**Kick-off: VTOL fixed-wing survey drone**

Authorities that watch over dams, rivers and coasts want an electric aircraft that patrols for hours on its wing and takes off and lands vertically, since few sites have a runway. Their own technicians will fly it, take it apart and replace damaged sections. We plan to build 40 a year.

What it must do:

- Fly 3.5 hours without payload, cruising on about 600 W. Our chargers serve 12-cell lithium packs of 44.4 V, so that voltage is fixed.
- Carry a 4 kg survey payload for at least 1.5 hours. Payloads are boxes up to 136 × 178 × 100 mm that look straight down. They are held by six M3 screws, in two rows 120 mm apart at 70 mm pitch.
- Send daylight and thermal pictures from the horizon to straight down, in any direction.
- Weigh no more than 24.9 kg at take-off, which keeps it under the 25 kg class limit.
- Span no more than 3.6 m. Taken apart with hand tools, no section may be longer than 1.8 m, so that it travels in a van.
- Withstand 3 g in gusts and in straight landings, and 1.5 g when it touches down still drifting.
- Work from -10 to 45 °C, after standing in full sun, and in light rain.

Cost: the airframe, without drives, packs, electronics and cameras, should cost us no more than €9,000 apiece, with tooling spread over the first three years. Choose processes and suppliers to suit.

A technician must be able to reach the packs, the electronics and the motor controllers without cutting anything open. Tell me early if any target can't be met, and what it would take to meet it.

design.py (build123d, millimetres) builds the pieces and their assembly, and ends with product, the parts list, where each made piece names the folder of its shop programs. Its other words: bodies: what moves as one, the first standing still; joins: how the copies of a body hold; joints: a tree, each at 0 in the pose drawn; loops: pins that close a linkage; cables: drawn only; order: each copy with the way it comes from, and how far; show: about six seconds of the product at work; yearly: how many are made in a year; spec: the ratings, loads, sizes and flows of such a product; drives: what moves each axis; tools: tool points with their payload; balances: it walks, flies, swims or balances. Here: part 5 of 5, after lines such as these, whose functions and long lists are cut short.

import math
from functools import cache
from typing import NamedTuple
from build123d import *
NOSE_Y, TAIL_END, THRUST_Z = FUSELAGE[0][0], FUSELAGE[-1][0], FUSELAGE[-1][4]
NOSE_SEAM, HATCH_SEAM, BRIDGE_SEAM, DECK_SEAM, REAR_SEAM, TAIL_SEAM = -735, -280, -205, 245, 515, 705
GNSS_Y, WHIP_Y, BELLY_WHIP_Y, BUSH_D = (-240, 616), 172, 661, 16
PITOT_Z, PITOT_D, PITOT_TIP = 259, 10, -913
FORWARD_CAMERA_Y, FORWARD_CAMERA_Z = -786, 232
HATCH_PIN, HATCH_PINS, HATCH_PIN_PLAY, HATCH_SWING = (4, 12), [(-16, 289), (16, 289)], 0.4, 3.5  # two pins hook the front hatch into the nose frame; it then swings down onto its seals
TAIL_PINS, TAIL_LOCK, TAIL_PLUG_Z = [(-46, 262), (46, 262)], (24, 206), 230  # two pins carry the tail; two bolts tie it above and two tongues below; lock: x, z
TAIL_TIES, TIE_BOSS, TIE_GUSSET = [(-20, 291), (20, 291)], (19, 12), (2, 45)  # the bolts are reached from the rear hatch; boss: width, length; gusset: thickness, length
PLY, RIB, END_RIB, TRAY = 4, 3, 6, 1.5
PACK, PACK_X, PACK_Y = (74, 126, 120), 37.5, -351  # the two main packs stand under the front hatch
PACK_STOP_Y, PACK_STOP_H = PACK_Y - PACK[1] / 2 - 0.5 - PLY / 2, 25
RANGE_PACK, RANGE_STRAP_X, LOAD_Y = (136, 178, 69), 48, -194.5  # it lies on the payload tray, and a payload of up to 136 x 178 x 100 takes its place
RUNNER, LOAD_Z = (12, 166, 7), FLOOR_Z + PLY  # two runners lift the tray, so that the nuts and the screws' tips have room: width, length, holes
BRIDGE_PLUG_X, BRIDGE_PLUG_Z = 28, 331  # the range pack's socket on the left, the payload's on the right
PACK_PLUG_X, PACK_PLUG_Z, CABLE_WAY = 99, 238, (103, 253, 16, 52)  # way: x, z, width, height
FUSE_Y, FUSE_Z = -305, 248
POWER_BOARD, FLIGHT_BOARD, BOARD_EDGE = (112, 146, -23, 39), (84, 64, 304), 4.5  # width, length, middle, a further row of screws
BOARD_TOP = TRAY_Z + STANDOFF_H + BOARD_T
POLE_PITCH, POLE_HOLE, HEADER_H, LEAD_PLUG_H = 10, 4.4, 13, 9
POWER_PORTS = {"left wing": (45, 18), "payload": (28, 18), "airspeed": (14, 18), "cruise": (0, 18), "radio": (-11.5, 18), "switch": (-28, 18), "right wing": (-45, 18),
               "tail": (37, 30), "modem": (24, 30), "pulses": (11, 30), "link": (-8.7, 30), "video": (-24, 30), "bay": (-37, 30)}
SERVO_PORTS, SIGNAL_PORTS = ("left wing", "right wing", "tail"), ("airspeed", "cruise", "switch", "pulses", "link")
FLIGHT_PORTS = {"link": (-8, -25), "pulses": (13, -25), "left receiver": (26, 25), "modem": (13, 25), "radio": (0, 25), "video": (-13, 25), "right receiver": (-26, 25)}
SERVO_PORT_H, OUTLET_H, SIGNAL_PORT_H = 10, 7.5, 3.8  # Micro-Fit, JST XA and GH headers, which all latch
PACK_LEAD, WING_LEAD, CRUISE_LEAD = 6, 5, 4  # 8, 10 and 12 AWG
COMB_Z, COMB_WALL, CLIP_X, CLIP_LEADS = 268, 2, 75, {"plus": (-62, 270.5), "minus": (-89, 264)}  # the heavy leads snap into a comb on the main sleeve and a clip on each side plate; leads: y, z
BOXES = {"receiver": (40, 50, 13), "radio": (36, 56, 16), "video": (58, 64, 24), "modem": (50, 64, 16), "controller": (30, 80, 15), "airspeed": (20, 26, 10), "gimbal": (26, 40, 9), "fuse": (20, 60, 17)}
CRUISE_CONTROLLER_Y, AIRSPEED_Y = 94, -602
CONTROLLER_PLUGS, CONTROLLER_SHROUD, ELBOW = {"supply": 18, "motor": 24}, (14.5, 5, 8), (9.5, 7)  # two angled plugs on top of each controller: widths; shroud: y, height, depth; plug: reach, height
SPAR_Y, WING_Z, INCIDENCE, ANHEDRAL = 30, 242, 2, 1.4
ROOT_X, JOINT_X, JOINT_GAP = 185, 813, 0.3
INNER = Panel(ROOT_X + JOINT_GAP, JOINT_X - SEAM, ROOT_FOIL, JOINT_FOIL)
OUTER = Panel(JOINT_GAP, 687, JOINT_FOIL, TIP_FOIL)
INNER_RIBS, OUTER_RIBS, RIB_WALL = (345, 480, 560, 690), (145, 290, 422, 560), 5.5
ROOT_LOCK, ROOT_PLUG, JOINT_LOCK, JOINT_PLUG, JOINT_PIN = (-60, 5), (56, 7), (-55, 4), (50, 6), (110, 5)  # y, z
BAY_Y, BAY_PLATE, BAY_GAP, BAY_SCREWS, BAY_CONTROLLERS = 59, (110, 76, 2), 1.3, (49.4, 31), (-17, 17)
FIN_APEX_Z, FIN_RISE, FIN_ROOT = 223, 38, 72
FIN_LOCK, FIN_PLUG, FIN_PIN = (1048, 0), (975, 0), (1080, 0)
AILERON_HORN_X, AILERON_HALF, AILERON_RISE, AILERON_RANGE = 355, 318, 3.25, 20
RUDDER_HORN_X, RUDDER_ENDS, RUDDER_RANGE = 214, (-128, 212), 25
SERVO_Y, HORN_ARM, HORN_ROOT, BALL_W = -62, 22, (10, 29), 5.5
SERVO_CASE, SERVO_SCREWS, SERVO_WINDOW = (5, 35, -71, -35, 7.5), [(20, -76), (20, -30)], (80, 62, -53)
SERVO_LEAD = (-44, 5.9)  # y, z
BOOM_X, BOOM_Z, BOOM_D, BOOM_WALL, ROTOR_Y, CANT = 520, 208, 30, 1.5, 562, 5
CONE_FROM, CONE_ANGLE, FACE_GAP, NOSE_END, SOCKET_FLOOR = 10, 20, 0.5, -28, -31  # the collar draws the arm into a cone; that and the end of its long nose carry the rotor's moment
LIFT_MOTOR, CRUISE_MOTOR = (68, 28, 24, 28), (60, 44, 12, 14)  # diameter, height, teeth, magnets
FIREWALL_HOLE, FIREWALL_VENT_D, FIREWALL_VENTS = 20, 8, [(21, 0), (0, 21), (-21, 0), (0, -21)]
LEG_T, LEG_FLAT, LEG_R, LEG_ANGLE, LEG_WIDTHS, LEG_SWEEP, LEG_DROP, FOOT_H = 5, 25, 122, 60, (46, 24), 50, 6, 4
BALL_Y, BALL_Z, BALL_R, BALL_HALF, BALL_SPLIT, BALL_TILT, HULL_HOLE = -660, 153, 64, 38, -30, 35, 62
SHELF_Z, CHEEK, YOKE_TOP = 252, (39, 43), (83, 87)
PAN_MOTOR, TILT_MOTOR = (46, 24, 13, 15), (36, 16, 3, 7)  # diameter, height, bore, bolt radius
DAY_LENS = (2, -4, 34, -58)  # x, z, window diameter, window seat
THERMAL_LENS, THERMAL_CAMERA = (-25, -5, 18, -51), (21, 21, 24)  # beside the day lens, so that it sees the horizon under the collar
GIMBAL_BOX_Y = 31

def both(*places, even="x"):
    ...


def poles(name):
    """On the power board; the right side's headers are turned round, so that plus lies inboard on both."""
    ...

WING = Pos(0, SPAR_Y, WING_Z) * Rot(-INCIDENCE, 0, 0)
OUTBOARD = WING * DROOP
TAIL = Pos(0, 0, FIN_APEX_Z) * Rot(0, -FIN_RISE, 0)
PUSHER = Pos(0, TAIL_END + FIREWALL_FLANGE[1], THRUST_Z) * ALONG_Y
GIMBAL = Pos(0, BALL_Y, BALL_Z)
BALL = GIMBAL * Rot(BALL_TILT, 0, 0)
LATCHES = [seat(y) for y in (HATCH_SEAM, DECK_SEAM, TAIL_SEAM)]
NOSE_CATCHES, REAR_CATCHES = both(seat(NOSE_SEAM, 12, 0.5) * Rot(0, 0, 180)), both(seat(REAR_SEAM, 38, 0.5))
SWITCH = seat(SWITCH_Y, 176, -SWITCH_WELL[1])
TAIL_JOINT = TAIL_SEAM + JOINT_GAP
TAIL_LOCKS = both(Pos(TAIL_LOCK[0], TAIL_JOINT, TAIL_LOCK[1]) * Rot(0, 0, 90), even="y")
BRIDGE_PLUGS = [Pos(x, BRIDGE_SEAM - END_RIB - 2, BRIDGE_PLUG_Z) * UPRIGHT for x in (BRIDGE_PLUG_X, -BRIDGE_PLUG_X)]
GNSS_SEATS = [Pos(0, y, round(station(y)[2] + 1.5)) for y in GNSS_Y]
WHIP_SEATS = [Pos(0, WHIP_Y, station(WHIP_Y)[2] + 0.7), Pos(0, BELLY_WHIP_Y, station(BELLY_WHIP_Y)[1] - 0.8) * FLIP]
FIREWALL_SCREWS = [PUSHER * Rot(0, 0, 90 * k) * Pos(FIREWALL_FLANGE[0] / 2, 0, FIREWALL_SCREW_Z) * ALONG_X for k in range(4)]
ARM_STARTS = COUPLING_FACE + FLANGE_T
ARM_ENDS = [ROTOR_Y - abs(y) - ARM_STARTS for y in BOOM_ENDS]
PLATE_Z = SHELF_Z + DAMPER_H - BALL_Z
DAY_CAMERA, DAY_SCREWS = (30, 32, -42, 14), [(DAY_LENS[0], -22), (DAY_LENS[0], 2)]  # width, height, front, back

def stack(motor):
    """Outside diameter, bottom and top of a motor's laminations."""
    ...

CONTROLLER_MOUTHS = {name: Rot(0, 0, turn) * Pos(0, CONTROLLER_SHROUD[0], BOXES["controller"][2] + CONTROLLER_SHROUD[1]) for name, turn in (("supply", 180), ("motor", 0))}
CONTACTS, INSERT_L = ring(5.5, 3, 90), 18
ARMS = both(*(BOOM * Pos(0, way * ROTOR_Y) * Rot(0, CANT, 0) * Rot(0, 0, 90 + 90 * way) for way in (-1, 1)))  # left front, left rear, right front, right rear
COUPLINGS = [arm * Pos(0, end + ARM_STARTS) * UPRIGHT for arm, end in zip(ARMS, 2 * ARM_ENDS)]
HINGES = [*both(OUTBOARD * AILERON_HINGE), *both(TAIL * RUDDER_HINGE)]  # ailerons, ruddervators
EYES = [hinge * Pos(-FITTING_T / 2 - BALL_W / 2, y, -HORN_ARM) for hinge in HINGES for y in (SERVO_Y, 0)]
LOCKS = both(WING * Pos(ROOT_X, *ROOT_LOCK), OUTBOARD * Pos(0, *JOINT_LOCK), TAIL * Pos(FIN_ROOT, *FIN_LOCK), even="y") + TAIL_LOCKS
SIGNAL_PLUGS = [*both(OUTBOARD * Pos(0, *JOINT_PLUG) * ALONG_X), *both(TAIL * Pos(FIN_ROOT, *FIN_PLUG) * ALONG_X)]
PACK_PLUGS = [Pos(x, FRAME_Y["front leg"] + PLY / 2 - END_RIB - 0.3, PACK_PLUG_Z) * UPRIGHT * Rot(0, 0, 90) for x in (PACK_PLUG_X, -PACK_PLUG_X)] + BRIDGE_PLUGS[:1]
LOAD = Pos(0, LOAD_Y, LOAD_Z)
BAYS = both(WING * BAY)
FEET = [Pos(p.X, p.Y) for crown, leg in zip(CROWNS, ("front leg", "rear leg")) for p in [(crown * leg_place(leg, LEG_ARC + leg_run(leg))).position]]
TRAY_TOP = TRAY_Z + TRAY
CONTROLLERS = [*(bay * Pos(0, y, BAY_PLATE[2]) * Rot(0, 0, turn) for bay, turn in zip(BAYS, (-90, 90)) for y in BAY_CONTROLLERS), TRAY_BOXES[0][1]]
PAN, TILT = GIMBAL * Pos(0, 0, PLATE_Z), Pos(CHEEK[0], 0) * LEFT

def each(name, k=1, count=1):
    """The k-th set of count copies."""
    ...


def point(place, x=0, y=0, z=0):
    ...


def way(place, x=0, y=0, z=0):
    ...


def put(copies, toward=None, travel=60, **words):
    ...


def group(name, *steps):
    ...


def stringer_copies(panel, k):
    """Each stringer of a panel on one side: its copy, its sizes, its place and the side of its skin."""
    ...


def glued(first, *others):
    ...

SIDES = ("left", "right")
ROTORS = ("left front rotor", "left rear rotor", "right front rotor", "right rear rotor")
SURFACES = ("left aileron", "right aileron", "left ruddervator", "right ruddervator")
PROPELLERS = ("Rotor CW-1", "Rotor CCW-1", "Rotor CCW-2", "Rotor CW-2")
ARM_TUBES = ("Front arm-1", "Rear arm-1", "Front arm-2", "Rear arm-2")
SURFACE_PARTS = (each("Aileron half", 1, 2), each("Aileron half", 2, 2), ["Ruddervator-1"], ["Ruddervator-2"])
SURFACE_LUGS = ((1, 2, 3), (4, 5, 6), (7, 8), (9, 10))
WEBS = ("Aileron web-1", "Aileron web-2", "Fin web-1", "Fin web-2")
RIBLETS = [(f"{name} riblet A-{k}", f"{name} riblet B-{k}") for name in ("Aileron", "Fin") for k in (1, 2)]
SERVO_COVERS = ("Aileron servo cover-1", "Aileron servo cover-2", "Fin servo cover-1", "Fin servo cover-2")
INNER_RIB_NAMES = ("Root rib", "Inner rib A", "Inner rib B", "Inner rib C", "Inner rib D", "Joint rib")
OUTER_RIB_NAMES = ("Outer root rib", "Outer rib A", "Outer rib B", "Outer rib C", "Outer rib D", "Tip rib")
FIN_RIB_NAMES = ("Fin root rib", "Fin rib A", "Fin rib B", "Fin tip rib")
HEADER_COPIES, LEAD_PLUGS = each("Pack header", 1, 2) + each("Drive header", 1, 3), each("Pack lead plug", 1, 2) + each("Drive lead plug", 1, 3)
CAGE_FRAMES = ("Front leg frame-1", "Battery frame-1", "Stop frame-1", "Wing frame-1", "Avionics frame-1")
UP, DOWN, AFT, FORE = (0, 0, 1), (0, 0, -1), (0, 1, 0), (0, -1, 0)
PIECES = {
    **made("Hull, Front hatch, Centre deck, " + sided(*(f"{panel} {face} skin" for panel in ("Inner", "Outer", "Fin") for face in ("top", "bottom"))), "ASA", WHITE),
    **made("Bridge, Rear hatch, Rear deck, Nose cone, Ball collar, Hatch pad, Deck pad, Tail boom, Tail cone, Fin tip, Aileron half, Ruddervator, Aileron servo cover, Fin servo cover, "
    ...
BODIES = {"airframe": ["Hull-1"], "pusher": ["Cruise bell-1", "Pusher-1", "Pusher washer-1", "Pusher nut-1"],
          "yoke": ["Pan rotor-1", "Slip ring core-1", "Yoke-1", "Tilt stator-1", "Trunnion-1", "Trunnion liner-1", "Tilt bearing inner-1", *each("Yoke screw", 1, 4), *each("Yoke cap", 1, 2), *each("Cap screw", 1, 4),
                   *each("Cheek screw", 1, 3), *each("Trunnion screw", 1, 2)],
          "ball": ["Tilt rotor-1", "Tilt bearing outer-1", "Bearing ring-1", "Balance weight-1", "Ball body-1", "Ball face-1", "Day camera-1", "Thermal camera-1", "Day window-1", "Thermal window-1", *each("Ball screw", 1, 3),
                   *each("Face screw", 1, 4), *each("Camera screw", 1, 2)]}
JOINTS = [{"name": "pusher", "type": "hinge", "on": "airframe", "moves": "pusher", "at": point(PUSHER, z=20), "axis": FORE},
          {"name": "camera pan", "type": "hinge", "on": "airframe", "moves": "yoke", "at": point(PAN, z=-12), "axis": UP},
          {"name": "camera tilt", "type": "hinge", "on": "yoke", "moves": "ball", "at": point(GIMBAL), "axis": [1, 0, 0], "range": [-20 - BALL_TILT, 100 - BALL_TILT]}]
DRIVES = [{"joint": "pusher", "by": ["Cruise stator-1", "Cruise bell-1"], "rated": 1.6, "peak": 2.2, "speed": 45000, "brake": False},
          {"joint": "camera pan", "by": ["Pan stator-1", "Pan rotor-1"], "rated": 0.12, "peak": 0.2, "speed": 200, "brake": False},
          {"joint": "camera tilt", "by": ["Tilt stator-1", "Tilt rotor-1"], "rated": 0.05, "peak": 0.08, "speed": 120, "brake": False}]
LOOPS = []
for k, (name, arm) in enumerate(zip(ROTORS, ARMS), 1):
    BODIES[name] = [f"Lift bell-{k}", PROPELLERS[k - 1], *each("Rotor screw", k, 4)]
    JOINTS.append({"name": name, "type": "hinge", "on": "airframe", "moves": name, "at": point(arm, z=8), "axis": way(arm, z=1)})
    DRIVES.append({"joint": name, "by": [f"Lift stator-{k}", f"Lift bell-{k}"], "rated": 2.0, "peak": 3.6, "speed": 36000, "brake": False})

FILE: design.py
for k, (name, hinge, travel) in enumerate(zip(SURFACES, HINGES, (AILERON_RANGE, AILERON_RANGE, RUDDER_RANGE, RUDDER_RANGE)), 1):
    swing = {"type": "hinge", "axis": way(hinge, x=1), "range": [-travel, travel]}
    BODIES[name] = [*SURFACE_PARTS[k - 1], f"Horn-{k}", f"Link ball-{2 * k}", f"Link screw-{2 * k}", *(f"Hinge pin-{n}" for n in SURFACE_LUGS[k - 1])]
    BODIES[f"{name} servo"] = [f"Servo arm-{k}", f"Link ball-{2 * k - 1}", f"Link screw-{2 * k - 1}"]
    BODIES[f"{name} rod"] = [f"Pushrod-{k}"]
    JOINTS += [{"name": f"{name} servo", "on": "airframe", "moves": f"{name} servo", "at": point(hinge, SERVO_CASE[0] + 4, SERVO_Y), **swing},
               {"name": f"{name} rod", "on": f"{name} servo", "moves": f"{name} rod", "at": point(EYES[2 * k - 2]), **swing},
               {"name": name, "on": "airframe", "moves": name, "at": point(hinge), **swing}]
    LOOPS.append({"between": [f"{name} rod", name], "at": point(EYES[2 * k - 1]), "axis": swing["axis"]})
    DRIVES.append({"joint": f"{name} servo", "by": [f"Servo-{k}", f"Servo arm-{k}"], "rated": 0.8, "peak": 2.0, "speed": 400, "brake": False})

JOINS = [*glued("Hull-1", "Nose frame-1", "Gimbal frame-1", *CAGE_FRAMES, "Rear leg frame-1", "Tail frame-1", "Bridge-1", "Centre deck-1", "Rear deck-1", "Ball collar-1", "Front saddle-1", "Rear saddle-1", "Belly bush-1", "Pack stop-1", "Sensor ring-1"),
         *glued("Floor-1", *CAGE_FRAMES, "Pack stop-1"), *glued("Gimbal shelf-1", "Nose frame-1", "Gimbal frame-1"),
         *glued("Centre deck-1", "Bridge-1", "Stop frame-1", "Deck bow-1", "Deck pad-1", "Antenna bush-1"), *glued("Front hatch-1", "Front bow-1", "Rear bow-1", "Hatch pad-1", *each("Hatch rail", 1, 2)),
         *glued("Deck lip-1", "Deck bow-1", "Deck seal-1"), *glued("Nose cone-1", "Nose seal-1"), *glued("Bridge-1", "Bridge seal-1"), *glued("Rear deck-1", "Rear deck seal-1"),
         *(join for end, hatch in (("Front", "Rear bow-1"), ("Rear", "Rear hatch-1")) for k in (1, 2) for join in (*glued(f"{end} sill-{k}", "Hull-1", f"{end} sill seal-{k}"), [hatch, f"{end} sill-{k}", "snap"])),
         *(join for doubler in each("Leg doubler", 1, 2) for join in glued(doubler, "Front leg frame-1", "Floor-1", "Leg plate-1")),
         *glued("Bridge-1", "Pack socket-3", "Payload socket-1"), *glued("Sensor ring-1", "Sensor window-1"), *glued("Rear sleeve-1", "Rear joiner-1"),
         *glued("Front bow-1", *each("Hatch pin", 1, 2)), *glued("Rear deck-1", *each("Tail sleeve", 1, 2)), *glued("Tail boom-1", *each("Tail nut", 1, 2)),
         *glued("Front saddle-1", *each("Leg spacer", 1, 4)), *glued("Rear saddle-1", *each("Leg spacer", 2, 4)),
         *glued("Payload tray-1", *each("Tray runner", 1, 2)), *([nut, "Payload tray-1", "press"] for nut in each("Payload nut", 1, 6)),
         *glued("Main sleeve-1", "Lead comb-1"), *([header, "Power board-1", "solder"] for header in HEADER_COPIES), *([plug, header, "snap"] for plug, header in zip(LEAD_PLUGS, HEADER_COPIES)),
         *([f"{name} plug-{k}", f"Motor controller-{k}", "snap"] for k in range(1, 6) for name in ("Supply", "Motor")),
         *glued("Tail frame-1", "Rear deck-1", "Power socket-3", *each("Lock block", 2, 2)), *glued("Tail boom-1", "Tail cone-1", "Power plug-3", *each("Tongue", 4, 2), *each("Locating pin", 3, 2)), *glued("Nose cone-1", "Pitot tube-1", "Forward camera-1"),
         *glued("Front leg frame-1", "Leg plate-1", "Pack socket-1", "Pack socket-2"), *glued("Leg plate-2", "Rear leg frame-1", "Avionics frame-1"), *glued("Leg plate-1", "Battery frame-1"), *glued("Front leg-1", *each("Foot", 1, 2)), *glued("Rear leg-1", *each("Foot", 2, 2)),
         *glued("Ball face-1", "Day window-1", "Thermal window-1", "Thermal camera-1"), *glued("Pan stator-1", "Slip ring-1"), *glued("Yoke-1", "Slip ring core-1"),
         *glued("Ball body-1", "Bearing ring-1", "Balance weight-1"), *glued("Bearing ring-1", "Tilt bearing outer-1"), *glued("Trunnion-1", "Tilt bearing inner-1", "Trunnion liner-1"), *glued("Firewall-1", *each("Wire sleeve", 1, 4)),
         *([name, "Power tray-1" if k < 6 else "Avionics tray-1", "press"] for k, name in enumerate(each("Standoff", 1, 10))),
         *([f"Pack plug-{k}", f"Pack socket-{k}", "press"] for k in (1, 2, 3)),  # gripped by its sprung contacts and pulled by hand
         *([strap, held, "tie"] for strap in each("Range strap", 1, 2) for held in ("Payload tray-1", "Range pack-1")),
         *([strap, held, "tie"] for strap in each("Strap", 1, 2) for held in ("Floor-1", "Battery-1", "Battery-2"))]
for k, side in enumerate(SIDES, 1):
    own = lambda *names: [f"{name}-{k}" for name in names]
    for panel, ribs, spar, fast in (("Inner", INNER_RIB_NAMES, "Main spar", INNER_RIB_NAMES[2:4]), ("Outer", OUTER_RIB_NAMES, "Outer spar", OUTER_RIB_NAMES[:1]), ("Fin", FIN_RIB_NAMES, "Fin spar", FIN_RIB_NAMES[:1])):
        top, bottom = f"{panel} top skin {side}-1", f"{panel} bottom skin {side}-1"
        JOINS += glued(top, bottom, *own(*ribs)) + glued(bottom, *own(*ribs)) + glued(f"{spar}-{k}", *own(*fast))
        JOINS += glued(f"Fin tape-{k}" if panel == "Fin" else f"{panel} tape {side}-1", top, bottom)
    for name, panel, ribs, stations_x in (("Inner", INNER, INNER_RIB_NAMES, INNER_RIBS), ("Outer", OUTER, OUTER_RIB_NAMES, OUTER_RIBS)):
        for copy, stringer, _, face in stringer_copies(panel, k):
            JOINS += glued(copy, f"{name} {'top' if face > 0 else 'bottom'} skin {side}-1", *own(*(rib_name for rib_name, x in zip(ribs[1:], stations_x) if stringer.start < x < stringer.end)))
    front, rear = f"Front fairing {side}-1", f"Rear fairing {side}-1"
    JOINS += [*glued(f"Side plate-{k}", *CAGE_FRAMES[:4], "Main sleeve-1", "Rear sleeve-1", f"Lead clip {side}-1"), *glued(front, "Hull-1", "Centre deck-1", rear, "Main sleeve-1", f"Power socket-{k}"), *glued(rear, "Hull-1", "Centre deck-1", "Rear sleeve-1"),
              *glued(f"Rear spar-{k}", *own(*INNER_RIB_NAMES[2:4]), *each("Boom hanger", k, 2)), *glued(f"Main spar-{k}", f"Spar bush-{k}", *each("Boom hanger", k, 2)),
              *glued(f"Root rib-{k}", f"Tongue-{3 * k - 2}", *own("Power plug", "Root sleeve")), *glued(f"Joint rib-{k}", *own("Lock block", "Servo socket")),
              *glued(f"Inner rib A-{k}", f"Bay cleat-{k + 1}"), *glued(f"Inner rib B-{k}", f"Bay cleat-{3 * k - 2}"),
              *glued(f"Outer root rib-{k}", f"Tongue-{3 * k - 1}", *own("Servo plug", "Locating pin")), *glued(f"Aileron web-{k}", *own(*OUTER_RIB_NAMES), f"Outer top skin {side}-1", f"Outer bottom skin {side}-1"), *glued(f"Tip rib-{k}", f"Wing tip {side}-1"),
              *glued(f"Fin root rib-{k}", f"Tongue-{3 * k}", f"Servo plug-{k + 2}", f"Locating pin-{k + 2}"), *glued(f"Fin web-{k}", *own(*FIN_RIB_NAMES), f"Fin top skin {side}-1", f"Fin bottom skin {side}-1"), *glued(f"Fin tip rib-{k}", f"Fin tip-{k}"),
              *glued("Tail cone-1", f"Servo socket-{k + 2}"), *glued(f"Boom tube-{k}", f"Pylon-{k}", f"Slot edging-{k}", *each("Boom socket", k, 2)), *glued(*each("Aileron half", k, 2)),
              *glued(f"Pylon-{k}", f"Tube pin-{k}", *each("Pylon sleeve", k, 4)), *glued(f"Spar bush-{k}", f"Joiner buffer-{k}")]

for k in range(1, 5):
    parts, lugs = SURFACE_PARTS[k - 1], SURFACE_LUGS[k - 1]
    JOINS += [*glued(ARM_TUBES[k - 1], f"Arm spigot-{k}", f"Motor mount-{k}"), *glued(f"Arm spigot-{k}", f"Arm plug-{k}"), *glued(f"Boom socket-{k}", f"Arm receptacle-{k}"), [f"Boom key-{k}", f"Boom socket-{k}", "press"],
              *(join for name in (f"Servo tray-{k}", WEBS[k - 1], *(f"{'Outer' if k < 3 else 'Fin'} {face} skin {SIDES[(k - 1) % 2]}-1" for face in ("top", "bottom"))) for join in glued(name, *RIBLETS[k - 1])),
              *glued(WEBS[k - 1], f"Servo tray-{k}", *(f"Hinge lug-{n}" for n in lugs)), *glued(f"Horn-{k}", *parts),
              *glued(parts[0], *(f"Hinge pin-{n}" for n in lugs[:2])), *(glued(parts[1], *(f"Hinge pin-{n}" for n in lugs[1:])) if parts[1:] else [])]


def surface_order(k):
    """A control surface with its pins and lugs, and its servo with the pushrod."""
    hinge, lugs, parts = HINGES[k - 1], SURFACE_LUGS[k - 1], SURFACE_PARTS[k - 1]
    plus, minus = way(hinge, x=1), way(hinge, x=-1)
    if len(parts) == 2:
        core = [put(f"Hinge pin-{lugs[1]}", plus, 30), put([f"Hinge lug-{lugs[1]}", f"Horn-{k}"], plus, 30), put(parts[1], plus, 30)]
    else:
        core = [put(f"Horn-{k}", way(hinge, z=-1), 30)]
    ends = [put(f"{name}-{n}", toward, 30) for n, toward in zip((lugs[0], lugs[-1]), (plus, minus) if k == 4 else (minus, plus)) for name in ("Hinge pin", "Hinge lug")]
    if len(parts) == 1:
        ends[:2] = put(f"Hinge lug-{lugs[0]}", way(hinge, y=-1), 20), ends[0]
    return [group(SURFACES[k - 1], put(parts[0]), *core, *ends),
            group(f"servo {k}", put([f"Servo-{k}", f"Servo arm-{k}"]), put([f"Pushrod-{k}", *each("Link ball", k, 2)], minus, 20), put(f"Link screw-{2 * k - 1}", minus, 20))]


def surface_fitting(k):
    hinge = HINGES[k - 1]
    below = way(hinge, z=-1)
    return [put(f"@{SURFACES[k - 1]}", way(hinge, y=1), 80), put(f"@servo {k}", below, 50), put(f"Link screw-{2 * k}", way(hinge, x=-1), 20), put(SERVO_COVERS[k - 1], below, 50), put(each("Servo screw", k, 2), below, 40)]


def panel_order(k):
    """The inner and outer wing panels and the fin of one side."""
    side, sign = SIDES[k - 1], 3 - 2 * k
    wing, outer, fin = (both(place)[k - 1] for place in (WING, OUTBOARD, TAIL))
    out, inward = (lambda place: way(place, x=sign)), (lambda place: way(place, x=-sign))
    skins = lambda panel, place, tape: [put(f"{panel} bottom skin {side}-1", way(place, z=-1), 80), put(tape, way(place, z=1), 80), put(f"{panel} top skin {side}-1", way(place, z=1), 80)]
    stiffeners = lambda panel: [put(copy, way(at, y=-1), 20) for copy, _, at, _ in stringer_copies(panel, k)]
    ribs = lambda names, place: [put(f"{name}-{k}", out(place), 720) for name in names]
    below = way(BAYS[k - 1], z=-1)
    return [
        group(f"{side} heat plate", put(f"Heat plate-{k}"), put(each("Motor controller", k, 2), way(BAYS[k - 1], z=1), 20), put(each("Controller screw", k, 4), below, 20),
              put(each("Supply plug", k, 2) + each("Motor plug", k, 2), way(BAYS[k - 1], z=1), 20)),
        group(f"{side} boom tube", put(f"Boom tube-{k}"), put(f"Slot edging-{k}", UP, 20)),
        group(f"{side} boom", put(f"Pylon-{k}"), put(each("Pylon sleeve", k, 4), way(wing, z=-1), 60), put(f"@{side} boom tube", FORE, 420), put(f"Tube pin-{k}", DOWN, 20),
              *(put(f"{name}-{n}", way(COUPLINGS[n - 1], **toward), 80) for n in (2 * k - 1, 2 * k) for name, toward in (("Boom socket", {"z": 1}), ("Arm receptacle", {"z": 1}), ("Socket screw", {"y": -1}), ("Boom key", {"y": 1})))),
        group(f"{side} spar bush", put(f"Spar bush-{k}"), put(f"Joiner buffer-{k}", inward(wing), 20)),
        group(f"{side} inner panel", put(f"Main spar-{k}"), *ribs(INNER_RIB_NAMES[:1], wing), put([f"Tongue-{3 * k - 2}", f"Power plug-{k}", f"Root sleeve-{k}"], out(wing), 50), *ribs(INNER_RIB_NAMES[1:3], wing),
              put(each("Boom hanger", k, 2), out(wing), 400), *ribs(INNER_RIB_NAMES[3:5], wing), put(f"Rear spar-{k}", out(wing), 650), put(f"@{side} spar bush", out(wing), 180),
              put(f"Joint rib-{k}", out(wing), 30), put([f"Lock block-{k}", f"Servo socket-{k}"], inward(outer), 30), put(each("Bay cleat", k, 2), way(wing, z=1), 50), *stiffeners(INNER), *skins("Inner", wing, f"Inner tape {side}-1"),
              put(f"@{side} boom", way(wing, z=-1), 60), put(each("Pylon screw", k, 4), way(wing, z=-1), 60), put(f"@{side} heat plate", below, 60), put(each("Bay screw", k, 4), below, 20)),
        *surface_order(k),
        group(f"{side} outer panel", put(f"Outer spar-{k}"), *ribs(OUTER_RIB_NAMES[:1], outer), put([f"Tongue-{3 * k - 1}", f"Servo plug-{k}", f"Locating pin-{k}"], out(outer), 50), *ribs(OUTER_RIB_NAMES[1:5], outer),
              put(f"Aileron web-{k}", way(HINGES[k - 1], y=1), 50), *ribs(OUTER_RIB_NAMES[5:], outer), put(f"@servo tray {k}", way(HINGES[k - 1], z=1), 40), *stiffeners(OUTER), *skins("Outer", outer, f"Outer tape {side}-1"),
              put(f"Wing tip {side}-1", out(outer), 30), *surface_fitting(k)),
        *surface_order(k + 2),
        group(f"{side} fin", put(f"Fin spar-{k}"), *ribs(FIN_RIB_NAMES[:1], fin), put([f"Tongue-{3 * k}", f"Servo plug-{k + 2}", f"Locating pin-{k + 2}"], out(fin), 50), *ribs(FIN_RIB_NAMES[1:3], fin),
              put(f"Fin web-{k}", way(fin, z=1), 50), *ribs(FIN_RIB_NAMES[3:], fin), put(f"@servo tray {k + 2}", way(fin, z=1), 40), *skins("Fin", fin, f"Fin tape-{k}"), put(f"Fin tip-{k}", out(fin), 30), *surface_fitting(k + 2))]


def arm_order(k):
    arm = ARMS[k - 1]
    tip_way, above, below = way(arm, y=-1), way(arm, z=1), way(arm, z=-1)
    return group(f"arm {k}", put(f"Arm spigot-{k}"), put(f"Arm plug-{k}", way(arm, y=1), 30), put(f"@collar {k}", tip_way, 70), put(ARM_TUBES[k - 1], tip_way, 50), put(f"Motor mount-{k}", tip_way, 40),
                 put(f"Arm screw-{2 * k - 1}", above, 20), put(f"Arm screw-{2 * k}", below, 20), put(f"Motor cup-{k}", tip_way, 100), put(f"Cup screw-{k}", below, 40),
                 put([f"Lift stator-{k}", f"Lift winding-{k}", *each("Lift bearing", k, 2), f"Lift bell-{k}"], above, 40), put(each("Motor screw", k, 4), below, 40))


def wing_fitting(k):
    side, sign = SIDES[k - 1], 3 - 2 * k
    steps_in = []
    for name, lock, travel in (("inner panel", 3 * k - 2, 490), ("outer panel", 3 * k - 1, 170), ("fin", 3 * k, 70)):
        steps_in += [put(f"@{side} {name}", way(LOCKS[lock - 1], x=1), travel), put(f"Lock screw-{lock}", way(LOCKS[lock - 1], z=-1), 40)]
    return steps_in


# In service the payload tray and the power tray come out forward through the front hatch, the power tray after four screws from below; the avionics tray lifts out of the rear hatch
# With the payload tray out, the power board's five heavy plugs stand in view just behind the stop frame's opening; a heat plate hangs 40 below its bay on the slack of its leads
OVER_STOP = PACK_STOP_H + 1
ORDER = [
    group("gimbal bay", put("Gimbal shelf-1"), put("Nose frame-1", FORE, 20), put("Gimbal frame-1", DOWN, 20), put([*each("Damper", 3, 4), "Airspeed sensor-1"], UP, 20), put([*each("Damper screw", 3, 4), *each("Sensor screw", 1, 2)], DOWN, 30)),
    group("power board", put("Power board-1"), put(HEADER_COPIES, UP, 20)),
    group("power tray", put("Power tray-1"), put(each("Standoff", 1, 6), DOWN, 20), put("@power board", UP, 20), put("Motor controller-5", UP, 20), put(each("Board screw", 1, 6), UP, 20), put(each("Box screw", 1, 2), DOWN, 20),
          put(each("Damper", 1, 4), DOWN, 20), put(each("Tray screw", 1, 4), UP, 20)),
    group("payload tray", put("Payload tray-1"), put(each("Payload nut", 1, 6), DOWN, 20), put(each("Tray runner", 1, 2), DOWN, 20), put("Range pack-1", UP, 40), put(each("Range strap", 1, 2), in_place="wound")),
    group("sensor window", put("Sensor ring-1"), put("Sensor window-1", UP, 20)),
    group("avionics tray", put("Avionics tray-1"), put(each("Standoff", 1, 10)[6:], DOWN, 20), put(["Flight computer-1", *each("GNSS receiver", 1, 2), "Radio-1", "Video computer-1", "Modem-1"], UP, 30),
          put(each("Board screw", 1, 10)[6:], UP, 20), put(each("Box screw", 1, 12)[2:], DOWN, 20)),
    group("front leg frame", put("Front leg frame-1"), put("Leg doubler-1", FORE, 20), put("Leg doubler-2", AFT, 20)),
    group("cage", put("Floor-1"), put("Stop frame-1", FORE, 320), put("Battery frame-1", FORE, 170), put("Wing frame-1", DOWN, 120), put(each("Side plate", 1, 2), AFT, 600), put("@front leg frame", DOWN, 120),
          put("Avionics frame-1", DOWN, 120), put("Leg plate-1", FORE, 130), put("Leg plate-2", AFT, 60), put(each("Pack socket", 1, 2), AFT, 30), put("Pack stop-1", FORE, 20),
          *(put(copies, (sense * (3 - 2 * k), 0, 0), 20) for k in (1, 2) for copies, sense in ((f"Fuse holder-{k}", 1), (each("Fuse screw", k, 2), -1))),
          put(each("Damper", 2, 4), UP, 20), put(each("Damper screw", 2, 4), DOWN, 20)),
    group("tail frame", put("Tail frame-1"), put(["Power socket-3", *each("Lock block", 2, 2)], FORE, 30)),
    group("bridge", put("Bridge-1"), put("GNSS antenna-1", UP, 30), put("Antenna nut-1", DOWN, 30), put(["Pack socket-3", "Payload socket-1"], AFT, 30)),
    group("centre deck", put("Centre deck-1"), put(["Deck bow-1", "Deck pad-1"], DOWN, 120), put("Deck lip-1", AFT, 20), put("Antenna bush-1", UP, 20), put("Whip antenna-1", UP, 30), put("Antenna nut-3", DOWN, 30)),
    group("rear deck", put("Rear deck-1"), put("GNSS antenna-2", UP, 30), put("Antenna nut-2", DOWN, 30)),
    group("front hatch", put("Front hatch-1"), put(["Front bow-1", "Rear bow-1", "Hatch pad-1"], DOWN, 120), put(each("Hatch rail", 1, 2), DOWN, 30), put(each("Hatch pin", 1, 2), FORE, 20)),
    *(group(f"{leg.lower()} saddle", put(f"{leg} saddle-1"), put(each("Leg spacer", k, 4), UP, 20)) for k, leg in enumerate(("Front", "Rear"), 1)),
    group("nose", put("Nose cone-1"), put("Pitot tube-1", FORE, 50), put("Forward camera-1", AFT, 90),
          put("Arming switch-1", path=[[32 * v for v in way(SWITCH, z=-1)], [0, 50, 0]]), put("Switch nut-1", way(SWITCH, z=1), 20)),
    group("cruise motor", put("Firewall-1"), put(each("Wire sleeve", 1, 4), FORE, 30), put(["Cruise stator-1", "Cruise winding-1", *each("Cruise bearing", 1, 2), "Cruise bell-1"], AFT, 20), put(each("Motor screw", 5, 4), FORE, 40)),
    group("tail boom", put("Tail boom-1"), put(each("Locating pin", 3, 2), FORE, 20), *(put(f"Tongue-{k}", path=[[0, 32, 0], [-at.position.X, 0, 40], [0, 190, 0]]) for k, at in enumerate(TAIL_LOCKS, 7)), put("Power plug-3", AFT, 220),
          *(put(f"Tail nut-{k}", path=[[0, 16, 0], [0, 20, -25], [-x, 0, 0], [0, 190, 0]]) for k, (x, _) in enumerate(TAIL_TIES, 1))),
    group("tail", put("Tail cone-1"), *(put(f"Servo socket-{k}", path=[[-22 * v for v in way(SIGNAL_PLUGS[k - 1], z=1)], [0, -130, 0]]) for k in (3, 4)),
          put("@tail boom", FORE, 30), put("@cruise motor", AFT, 30), *(put(f"Firewall screw-{k}", way(at, z=1), 20) for k, at in enumerate(FIREWALL_SCREWS, 1))),
    group("camera face", put("Ball face-1"), put(["Day camera-1", "Thermal camera-1"], way(BALL, y=1), 80), put(each("Camera screw", 1, 2), way(BALL, z=-1), 20), put(["Day window-1", "Thermal window-1"], way(BALL, y=-1), 20)),
    group("camera ball", put("Ball body-1"), put("Balance weight-1", way(BALL, y=-1), 100), put("Bearing ring-1", (-1, 0, 0), 20), put(["Tilt stator-1", "Tilt rotor-1"], (1, 0, 0), 30), put(each("Ball screw", 1, 3), (-1, 0, 0), 80), put(["Tilt bearing outer-1", "Tilt bearing inner-1"], (-1, 0, 0), 20),
          put("@camera face", way(BALL, y=-1), 60), put(each("Face screw", 1, 4), way(BALL, y=-1), 40)),
    group("camera head", put("Yoke-1"), put(["Pan stator-1", "Pan rotor-1"], UP, 20), put(each("Yoke screw", 1, 4), DOWN, 20), put(["Slip ring-1", "Slip ring core-1"], UP, 50), put("@camera ball", DOWN, 130), put(each("Cheek screw", 1, 3), (1, 0, 0), 20),
          put("Trunnion-1", (-1, 0, 0), 30), put(["Trunnion liner-1", *each("Trunnion screw", 1, 2)], (-1, 0, 0), 20),
          *(put(copies, (3 - 2 * k, 0, 0), 30) for k in (1, 2) for copies in (f"Yoke cap-{k}", each("Cap screw", k, 2)))),
    group("payload plate", put("Payload plate-1"), put("Gimbal controller-1", UP, 20), put(each("Box screw", 7, 2), DOWN, 20)),
    *(group(f"{side} fairing", put(f"Front fairing {side}-1"), put(f"Power socket-{k}", (2 * k - 3, 0, 0), 90), put(f"Rear fairing {side}-1", AFT, 20)) for k, side in enumerate(SIDES, 1)),
    *(group(f"{leg.lower()} leg", put(f"{leg} leg-1"), *(put(f"Foot-{n}", way(both(FEET[k - 1] * Rot(0, LEG_ANGLE, 0), even="y")[1 - n % 2], x=1), 20) for n in (2 * k - 1, 2 * k))) for k, leg in enumerate(("Front", "Rear"), 1)),
    *(group(f"servo tray {k}", put(f"Servo tray-{k}"), *(put(name, way(at, x=sense * (-1) ** k), 20) for name, sense in zip(RIBLETS[k - 1], (1, -1)))) for k, at in enumerate(HINGES, 1)),
    *panel_order(1), *panel_order(2), *(group(f"collar {k}", put(f"Collar-{k}"), put(f"Collar ring-{k}", way(ARMS[k - 1], y=-1), 20)) for k in range(1, 5)), *(arm_order(k) for k in range(1, 5)),
    put("Hull-1"), *(put(name, UP, 200) for name in ("@gimbal bay", "@cage", "Rear leg frame-1", "@tail frame")),
    put(each("Front sill", 1, 2) + each("Rear sill", 1, 2), UP, 30), put(each("Front sill seal", 1, 2) + each("Rear sill seal", 1, 2), UP, 30),
    put(["Main sleeve-1", "Rear sleeve-1"], (1, 0, 0), 380),
    put("Lead comb-1", UP, 100), put(["Lead clip left-1", "Lead clip right-1"], UP, 100),
    put(["Ball collar-1", "Belly bush-1"], DOWN, 70), put("@front saddle", DOWN, 70), put("@rear saddle", DOWN, 70), put("@sensor window", DOWN, 20), put("Whip antenna-2", DOWN, 30), put("Antenna nut-4", UP, 100),
    put("@front leg", DOWN, 20), put("@rear leg", DOWN, 20), put(each("Leg bolt", 1, 8), DOWN, 40),
    put("@avionics tray", UP, 100), put(each("Tray screw", 2, 4), UP, 100),
    put("@nose", FORE, 30), put(each("Nose screw", 1, 2), AFT, 30),
    put("@power tray", path=[[0, 0, 0.5], [0, -290, 0], [0, 0, OVER_STOP], [0, -170, 0], [0, 0, 160]]), put(each("Damper screw", 1, 4), DOWN, 60),
    put("@rear deck", UP, 80), put(each("Tail sleeve", 1, 2), FORE, 210), put("@bridge", UP, 120), put([*LEAD_PLUGS, "Supply plug-5", "Motor plug-5"], UP, 150),
    put("@centre deck", UP, 120), put("@left fairing", (1, 0, 0), 90), put("@right fairing", (-1, 0, 0), 90),
    put("@payload plate", UP, 60), put(each("Tray screw", 3, 4), UP, 30), put("@camera head", DOWN, 130), put(each("Pan screw", 1, 4), UP, 30),
    put("Rear joiner-1", (1, 0, 0), 520), put("@tail", AFT, 30), put(each("Tail bolt", 1, 2), FORE, 210), put(each("Lock screw", 4, 2), DOWN, 40),
    put("Main joiner-1", (1, 0, 0), 850), *wing_fitting(1), *wing_fitting(2),
    *(put(copies, way(at, **toward), 70) for k, at in enumerate(COUPLINGS, 1) for copies, toward in ((f"@arm {k}", {"z": 1}), (f"Coupling screw-{k}", {"y": -1}))),
    put("@payload tray", path=[[0, -125, 0], [0, 0, OVER_STOP], [0, -85, 0], [0, 0, 160]]), put("Pack plug-3", path=[[0, -100, 0], [0, 0, 60]]),
    put(each("Battery", 1, 2), UP, 180), put(each("Strap", 1, 2), in_place="wound"), put(each("Pack plug", 1, 2), path=[[0, -20, 0], [0, 0, 120]]),
    put(["Nose seal-1", "Bridge seal-1", "Deck seal-1", "Rear deck seal-1"], UP, 100),
    put("@front hatch", turn={"at": [0, NOSE_SEAM + PLY, HATCH_PINS[0][1] + 4], "axis": [1, 0, 0], "angle": HATCH_SWING}, path=[[0, 0, HATCH_PIN_PLAY / 2], point(Rot(HATCH_SWING, 0, 0), y=4.5), [0, 0, 6], [0, 6, 0], [0, 0, 120]]), put("Rear hatch-1", UP, 120),
    *(put(copies, way(at, z=1), 30) for k, (at, name) in enumerate(zip(NOSE_CATCHES + REAR_CATCHES, each("Catch", 1, 2) + each("Rear catch", 1, 2)), 1) for copies in (name, each("Catch screw", k, 2))),
    *(put(copies, way(at, z=1), 30) for k, at in enumerate(LATCHES, 1) for copies in ([f"Latch-{k}", f"Keeper-{k}"], each("Latch screw", k, 3))),
    *(put(copies, way(arm, z=1), 30) for k, arm in enumerate(ARMS, 1) for copies in (PROPELLERS[k - 1], each("Rotor screw", k, 4))),
    *(put(name, AFT, 50) for name in ("Pusher-1", "Pusher washer-1", "Pusher nut-1")),
]


def run(corners, bend, body="airframe"):
    """Points and headings along straight stretches that are joined by bends."""
    corners = [Vector(c) for c in corners]
    ways = [(b - a).normalized() for a, b in zip(corners, corners[1:])]
    backs = [0, *(max(bend * math.tan(math.radians(u.get_angle(v)) / 2), 4) for u, v in zip(ways, ways[1:])), 0]
    through = []
    for a, b, heading, first, second in zip(corners, corners[1:], ways, backs, backs[1:]):
        length = (b - a).length
        for s in (first, length - second) if first + second < length - 1 else (length * first / (first + second),):
            through.append([body, [round(v, 2) for v in a + heading * s], [round(v, 4) + 0.0 for v in heading]])
    return through


def lead(d, colour, *corners, body="airframe", stiffest=0):
    return [{"d": d, "finish": f"{colour} rubber", "through": run(corners, 3.7 * max(d, stiffest), body)}]


def bundle(wires, *corners, body="airframe"):
    """Wires that lie side by side along one way."""
    corners = [Vector(c) for c in corners]
    ways = [(b - a).normalized() for a, b in zip(corners, corners[1:])]
    level = ways[0].cross(Vector(0, 0, 1) if abs(ways[0].Z) < 0.9 else Vector(1, 0, 0)).normalized()
    cables = []
    for d, colour, u, v in wires:
        off = level * u + level.cross(ways[0]) * v
        path = [corners[0] + off]
        for corner, a, b in zip(corners[1:], ways, ways[1:]):
            path.append(corner + off - a * (off.dot(a + b) / a.dot(a + b)))
            off -= (a + b) * (2 * off.dot(a + b) / (a + b).dot(a + b))
        cables += lead(d, colour, *path, corners[-1] + off, body=body, stiffest=max(wire[0] for wire in wires))
    return cables


def within(place, *corners):
    return [(place * Pos(corner)).position for corner in corners]


def either_side(cables):
    other = lambda v: [-v[0], *v[1:]]
    return cables + [{**cable, "through": [[body, other(spot), other(heading)] for body, spot, heading in cable["through"]]} for cable in cables]


def rise(x, y, z, top):
    return [(x, y, z), (x, y, top)]


def from_pole(name, k, top):
    x, y = poles(name)[k]
    return rise(x, y + POWER_BOARD[2], BOARD_TOP + HEADER_H + LEAD_PLUG_H, top)


def from_port(name, top, aside=0):
    high = SERVO_PORT_H if name in SERVO_PORTS else SIGNAL_PORT_H if name in SIGNAL_PORTS else OUTLET_H
    return rise(POWER_PORTS[name][0] + aside, POWER_PORTS[name][1] + POWER_BOARD[2], BOARD_TOP + high, top)


def from_computer(name, top):
    return rise(FLIGHT_PORTS[name][0], FLIGHT_PORTS[name][1] + FLIGHT_BOARD[2], BOARD_TOP + SIGNAL_PORT_H, top)


def from_controller(k, name, across, reach):
    """Out of one of its angled plugs."""
    return within(CONTROLLERS[k] * CONTROLLER_MOUTHS[name], *((across, ELBOW[0] + out, ELBOW[1] / 2) for out in (0, reach)))


def onto(kind, x, y, top):
    return rise(x, y, TRAY_TOP + BOXES[kind][2], top)[::-1]


def pack_cables():
    """From the left main pack through its plug, fuse and clip to the power board."""
    plug_face, pack_face, way_x, cables = PACK_PLUGS[0].position.Y, PACK_Y - PACK[1] / 2, CABLE_WAY[0] - 4.5, []
    for pole, colour, up in (("plus", "red", 1), ("minus", "black", -1)):
        z, x, (clip_y, clip_z) = PACK_PLUG_Z + 5 * up, PACK_X - 8 * up, CLIP_LEADS[pole]
        cables += lead(PACK_LEAD, colour, (x, pack_face, z + 20), (x, pack_face - 30 - 5 * up, z + 20), (PACK_PLUG_X, pack_face - 30 - 5 * up, z), (PACK_PLUG_X, plug_face - 15, z))
        if pole == "plus":
            cables += lead(PACK_LEAD, colour, (PACK_PLUG_X, plug_face + 15, z), (PACK_PLUG_X, FUSE_Y - BOXES["fuse"][1] / 2, z))
            start, end = (way_x, FUSE_Y + BOXES["fuse"][1] / 2, z), [(50, clip_y, clip_z), *from_pole("left pack", 1, clip_z)[::-1]]
        else:
            start, end = (way_x, plug_face + 15, z), from_pole("left pack", 3, clip_z)[::-1]
        cables += lead(PACK_LEAD, colour, start, (way_x, -230, z), (way_x, -150, clip_z), (way_x, clip_y, clip_z), *end)
    return cables


def wing_cables():
    """From the power board to the lift motors and the aileron's socket on the left side; the controllers' leads lie in waves, so that their plate can be let down."""
    plug_y, plug_z = ROOT_PLUG
    to_root = lambda dy: within(WING, (112, plug_y + dy, plug_z), (ROOT_X - 15, plug_y + dy, plug_z))
    slack = lambda dy, z: within(WING, *((x, plug_y + dy + wave, z) for x, wave in ((ROOT_X + 15, 0), (212, 0), (240, -20), (285, 22))))
    cables = lead(4, "grey", *from_port("left wing", 279), (45, 86, 279), *to_root(0))
    for pole, colour, up in ((0, "red", 1), (1, "black", -1)):
        feed = from_pole("left wing", pole, COMB_Z)
        cables += lead(WING_LEAD, colour, *feed, (feed[0][0], 86 + 13 * up, COMB_Z), *to_root(13 * up))
        for k in (0, 1):
            cables += lead(4, colour, *slack(13 * up, plug_z + 4.4 * k - 2.2), *within(WING, (330, BAY_Y + 0.8 * BAY_CONTROLLERS[k] + 5 * up, 3 + 7 * k)), *from_controller(k, "supply", 5 * up, 22)[::-1])
    for k, sense in enumerate((-1, 1)):
        cables += lead(2.5, "grey", *slack(0, plug_z + 4.4 * k - 2.2), *within(WING, (330, BAY_Y + 0.8 * BAY_CONTROLLERS[k], 3 + 7 * k)), *from_controller(k, "supply", 0, 22)[::-1])
        slot_y, socket = 46 + 7 * sense, (COUPLINGS[k] * Pos(0, 0, SOCKET_FLOOR - INSERT_L)).position
        waves = [(BOOM_X + x, SPAR_Y + slot_y + sense * along, BOOM_Z) for x, along in ((0, 0), (0, 30), (7, 50), (-7, 75), (0, 95))]
        cables += bundle(MOTOR_WIRES, *from_controller(k, "motor", 0, 12), *within(WING, (490, slot_y + 4 * k, 6), (BOOM_X, slot_y, 6)), *waves, socket)
        cables += bundle(FLAT_WIRES, *within(ARMS[k], (0, ARM_ENDS[k] + ARM_STARTS - NOSE_END - INSERT_L, 0), (0, 18.2, 0)))
    cables += lead(3, "orange", *within(WING, (ROOT_X + 15, plug_y + 6, plug_z + 5), (225, plug_y + 6, 16), (330, BAY_Y, 16), (440, BAY_Y, 16), (490, 46, 12.8), (545, 46, 12.8), (680, JOINT_PLUG[0], 7)),
                   *within(OUTBOARD, (-50, *JOINT_PLUG), (-15, *JOINT_PLUG)))
    return cables


def servo_lead(k, place, *corners):
    """Through the inboard riblet and over the tray to the end of a servo."""
    sense = 1 if k % 2 == 0 else -1
    face = SERVO_CASE[k % 2]
    return bundle(THIN_WIRES, *(Vector(sense * p.X, p.Y, p.Z) for p in within(place, *corners)), *within(HINGES[k], (-54 * sense, *SERVO_LEAD), (face, *SERVO_LEAD)))


def tail_cables():
    socket, plug = TAIL_JOINT - 15, TAIL_JOINT + 15
    over_sleeve = lambda across: [(across, 51, COMB_Z), *from_controller(4, "supply", -across, 19)[::-1]]
    cables = lead(2.5, "grey", *from_port("cruise", 275), (0, 51, 275), *over_sleeve(0)[1:])
    for pole, colour in enumerate(("red", "black")):
        feed = from_pole("cruise", pole, COMB_Z)
        cables += lead(CRUISE_LEAD, colour, *feed, *over_sleeve(feed[0][0]))
    cables += bundle(FLAT_WIRES, *from_controller(4, "motor", 0, 5), (0, 140, 229), (0, 225, 203.3), (0, 503, 203.3), (0, 555, TAIL_PLUG_Z), (0, socket, TAIL_PLUG_Z))
    for (d, colour, *_), (x, y) in zip(FLAT_WIRES, FIREWALL_VENTS):
        up = 3.5 * (y < 0)
        cables += lead(d, colour, *((x / 4, along, z + up) for along, z in ((plug, TAIL_PLUG_Z), (800, TAIL_PLUG_Z), (990, 258), (1040, 258))), *within(PUSHER, (x, y, -45), (x, y, stack(CRUISE_MOTOR)[1] - 2)))
    cables += lead(3.5, "orange", *from_port("tail", 279), (37, 50, 279), (20, 330, 279), (20, 520, 279), (14, 620, TAIL_PLUG_Z), (14, socket, TAIL_PLUG_Z))
    cables += either_side(lead(2.6, "orange", (14, plug, TAIL_PLUG_Z), (14, 800, TAIL_PLUG_Z), *within(TAIL, (20, 920, 0), (20, *FIN_PLUG), (FIN_ROOT - 15, *FIN_PLUG))))
    return cables


def bay_cables():
    """From the range pack through its plug to the power board, and from there to the payload's socket."""
    face, z, cables = BRIDGE_PLUGS[0].position.Y, BRIDGE_PLUG_Z, []
    for pole, colour, x in ((0, "red", BRIDGE_PLUG_X - 5), (2, "black", BRIDGE_PLUG_X + 5)):
        cables += lead(PACK_LEAD, colour, *rise(x, face - 42, LOAD_Z + TRAY + RANGE_PACK[2], z), (x, face - 15, z))
        cables += lead(PACK_LEAD, colour, (x, face + 15, z), (x, face + 30, z), *from_pole("left pack", pole, z)[::-1])
    return cables + lead(3, "red", *from_port("bay", 314), (-BRIDGE_PLUG_X, -100, z), (-BRIDGE_PLUG_X, face + 15, z))


def avionics_cables():
    cables = [cable for port, aside in (("link", -2.5), ("pulses", 0)) for cable in lead(3.5, "grey", *from_port(port, 279, aside), *from_computer(port, 279)[::-1])]
    for port, kind, x, y, top in (("left receiver", "receiver", 38, 362, 240), ("right receiver", "receiver", -38, 362, 240), ("radio", "radio", 4, 357, 242), ("video", "video", -14, 423, 250), ("modem", "modem", 20, 423, 250)):
        cables += lead(2.5, "grey", *from_computer(port, top), *onto(kind, x, y, top))
    for port, aside, x, y, top in (("radio", 0, -9, 357, 290), ("video", 1, -30, 423, 284), ("modem", -1, 34, 423, 290)):
        cables += lead(3, "red", *from_port(port, top, aside), *onto(port, x, y, top))
    cables += lead(3, "blue", *onto("video", -12, 473, 252)[::-1], *onto("modem", 20, 473, 252))
    studs = [(at * Pos(0, 0, z)).position for places, z in ((GNSS_SEATS, -12), (WHIP_SEATS, -10.5)) for at in places]
    cables += lead(2.5, "black", studs[0], (0, GNSS_Y[0], 333), (-12, -110, BRIDGE_PLUG_Z), (-43, 200, 310), *onto("receiver", -43, 393, 300))
    cables += lead(2.5, "black", studs[1], (0, GNSS_Y[1], 284), (8, 500, 284), (43, 450, 284), *onto("receiver", 43, 393, 284))
    cables += lead(2.5, "black", studs[2], (0, WHIP_Y, 315), *onto("radio", 0, 399, 300))
    cables += lead(2.5, "black", studs[3], (0, BELLY_WHIP_Y, 208), (24, 625, 212), (34, 560, 255), *onto("modem", 34, 470, 255))
    return cables


def nose_cables():
    side = CABLE_WAY[0] + 4
    box_top, box_y = BALL_Z + PLATE_Z + TRAY + BOXES["gimbal"][2], BALL_Y + GIMBAL_BOX_Y
    to_video = lambda x, z, end: [(-x, -520, z + 12), (-side, -400, z), (-side, 215, z), (-70, 330, z), *onto("video", end, 423, z)]
    cables = lead(3, "red", *from_port("payload", 260), (60, -32, 266), (side, -45, 270), (side, -400, 270), (70, -520, 288), *rise(14, box_y + 6, box_top, 290)[::-1])
    cables += lead(2.5, "grey", *from_port("airspeed", 256), (30, -34, 256), (60, -40, 264), (side, -49, 266), (side, -400, 266), (60, -530, 270), (0, -560, 258), (0, AIRSPEED_Y + BOXES["airspeed"][0] / 2, 258))
    cables += lead(3, "blue", *rise(-14, box_y + 6, box_top, 290), *to_video(70, 266.5, -42))
    cables += lead(2.5, "blue", (0, FORWARD_CAMERA_Y + 16, FORWARD_CAMERA_Z), (0, -756, FORWARD_CAMERA_Z), (-14, -744, 272), (-30, -700, 274), (-40, -600, 274), *to_video(74, 270.5, -53))
    cables += lead(2.5, "red", *from_port("switch", 260), (-60, -32, 262), (-side, -45, 262.5), (-side, -400, 262.5), (-78, -520, 282), (-44, -600, 278), (-30, -700, 278), (-10, -728, 276), *within(SWITCH, (0, 0, -38), (0, 0, -20)))
    cables += either_side(lead(3.5, "white", (2.5, NOSE_Y + 34, PITOT_Z), (2.5, -775, PITOT_Z), (20, -730, 257), (31, -690, 256), (31, -640, 256), (36, AIRSPEED_Y, 257), (BOXES["airspeed"][1] / 2, AIRSPEED_Y, 257)))
    cables += lead(3, "grey", *rise(0, box_y - 5, box_top, 288), *within(PAN, (0, 0, 24), (0, 0, 8)))
    cables += bundle(GIMBAL_WIRES, *within(PAN, (20, GIMBAL_BOX_Y - 6, 7), (41, GIMBAL_BOX_Y - 8, 7), (40, 4, 3), (33, 0, -3), (PAN_MOTOR[0] / 2, 0, -3)))
    duct = lambda sense: within(GIMBAL, (2 * sense, 0, YOKE_TOP[0]), (2 * sense, 0, 73), (47.5 * sense, 0, 73), (47.5 * sense, 0, 36), (56 * sense, 0, 16), (56 * sense, 0, 0))
    cables += bundle(GIMBAL_WIRES, *duct(1), *within(GIMBAL, (CHEEK[0], 0, 0)), body="yoke")
    x, z = DAY_LENS[:2]
    for inside in ([(-22, 32, z), (x, 32, z), (x, DAY_CAMERA[3], z)], [(-22, THERMAL_LENS[3] + 10 + THERMAL_CAMERA[2], 0)]):
        outside = lead(2.2, "blue", *duct(-1), *within(GIMBAL, (-CHEEK[1], 0, 0)), body="yoke")[0]
        outside["through"] += run(within(BALL, (-32, 0, 0), (-22, 0, 0), *inside), 8, "ball")
        cables.append(outside)
    return cables


# diameter, colour, place across, place up
MOTOR_WIRES = [(4.5, "red", -2.3, -1.3), (4.5, "black", 2.3, -1.3), (4.5, "yellow", 0, 2.7), (1.6, "grey", 0, -3.5)]  # three phases, 12 AWG, and the Hall sensor
FLAT_WIRES = [(4.5, "red", -4.6, 0), (4.5, "black", 0, 0), (4.5, "yellow", 4.6, 0), (1.6, "grey", 2.3, 2.2)]
THIN_WIRES = [(1.3, "red", -0.7, -0.4), (1.3, "brown", 0.7, -0.4), (1.3, "orange", 0, 0.8)]
GIMBAL_WIRES = [*THIN_WIRES, (1.5, "grey", 0, -1.6)]  # three phases and the encoder

# Supply and signals
# 44.4 V: two 12S 16 Ah main packs, which always fly, and the 24 Ah range pack in parallel; 8 AWG through an anti-spark plug and a 125 A fuse each to the power board
#   14 A in cruise, 86 A in hover, 131 A in transition (146 A at 40 V), 270 A with every motor at its peak; the main packs alone give 160 A, and 320 A for 20 s
#   lift motors: one 80 A controller each in the inner wings; 10 AWG to the root plugs, 12 AWG on; phases and Hall lead through the booms and their plugs
#   cruise motor: the 80 A controller on the power tray; phases and Hall lead through the tail plug, whose third pole lies idle at the wing roots
#   the arming switch precharges all five controllers, then closes the power board's four transistors, and on the ground cuts them when it is opened; their gates have a supply of their own from the packs
#   from lift-off to touchdown the flight computer's HOLD line lets the gates keep themselves on, past the switch and its lead; it outlasts a reset by a second, and it can't arm
#   the controllers take their commands on a CAN bus of their own, terminated in the rear controller of each wing; without it each follows its own pulse line, and without both it stops
#   every heavy lead is clipped to the airframe and ends in a keyed, latching plug; each converter below has a fuse of its own
# 7.4 V 5 A four times, power board: one for each servo (3.5 A at its peak), on 5 A contacts through the root, joint, tail and fin plugs, with a PWM output of the flight computer
# 5 V 3 A twice, power board: flight computer, which takes the higher of the two and feeds both GNSS receivers; airspeed sensor on a serial port, behind a fuse
# 12 V 5 A, power board, each behind a fuse: radio, modem, video computer with the forward camera, the payload's socket, and the gimbal controller
#   the last two share a second CAN bus, which reaches no motor controller
#   the gimbal controller drives the pan motor and reads its encoder; 16 ways of the slip ring take the tilt motor (3), its encoder (4), and the cameras' supply (3), video (4) and control (2)
CABLES = [*either_side(pack_cables() + wing_cables()), *tail_cables(), *bay_cables(), *avionics_cables(), *nose_cables(),
          *(cable for k in (0, 1) for cable in servo_lead(k, OUTBOARD, (15, *JOINT_PLUG), (130, *JOINT_PLUG), (250, 78, 5.5), (296, 78, 5.5))),
          *(cable for k in (2, 3) for cable in servo_lead(k, TAIL, (FIN_ROOT + 15, *FIN_PLUG), (104, *FIN_PLUG), (104, 1000, 9.3), (108, 1030, 9.3), (122, 1060, 2), (154, 1060, 2)))]


def spin(turns):
    return {name: hand * 360 * turns for name, hand in zip(ROTORS, (-1, 1, 1, -1))}


def steer(roll, pitch, yaw):
    return {f"{name} servo": angle for name, angle in zip(SURFACES, (roll, -roll, pitch + yaw, pitch - yaw))}


product = {
    "name": "DroNet VTOL survey aircraft",
    "yearly": 40,
    "pieces": PIECES,
    "bodies": BODIES,
    "joins": JOINS,
    "joints": JOINTS,
    "loops": LOOPS,
    "drives": DRIVES,
    # The payload flies in the range pack's place: 4 kg with the camera head taken off, or 3.5 kg with it on; so loaded, or with the head on and the tray empty, it balances within 20 of the rotors' centre
    "tools": [{"on": "Payload tray-1", "at": point(LOAD, z=50), "payload_kg": 4}],
    "balances": True,
    "cables": CABLES,
    "order": ORDER,
    "show": [{"move": spin(4), "seconds": 1.6, "steady": True},  # hover
             {"move": {**spin(7), "pusher": 1080, **steer(0, 15, 0), "camera tilt": -BALL_TILT}, "seconds": 1.2, "steady": True},  # transition
             {"move": {"pusher": 2160, **steer(AILERON_RANGE, 0, RUDDER_RANGE), "camera pan": 90, "camera tilt": 20}, "seconds": 1.1, "steady": True},  # survey turns
             {"move": {"pusher": 3600, **steer(-AILERON_RANGE, 0, -RUDDER_RANGE), "camera pan": -90, "camera tilt": 55}, "seconds": 1.4, "steady": True},
             {"move": {**spin(10), "pusher": 3960, **steer(0, 0, 0), "camera pan": 0, "camera tilt": 0}, "seconds": 1.2, "steady": True}],  # landing
    # Of the three packs' 2490 Wh, take-off, transitions and landing use 140 and 3.5 h of cruise 2100, which leaves a tenth; with a payload it flies 1.9 h
    "spec": {"grams": 24900, "size": [3200, None, None], "volts": 44.4, "watts": 600, "run_hours": 3.5},
}
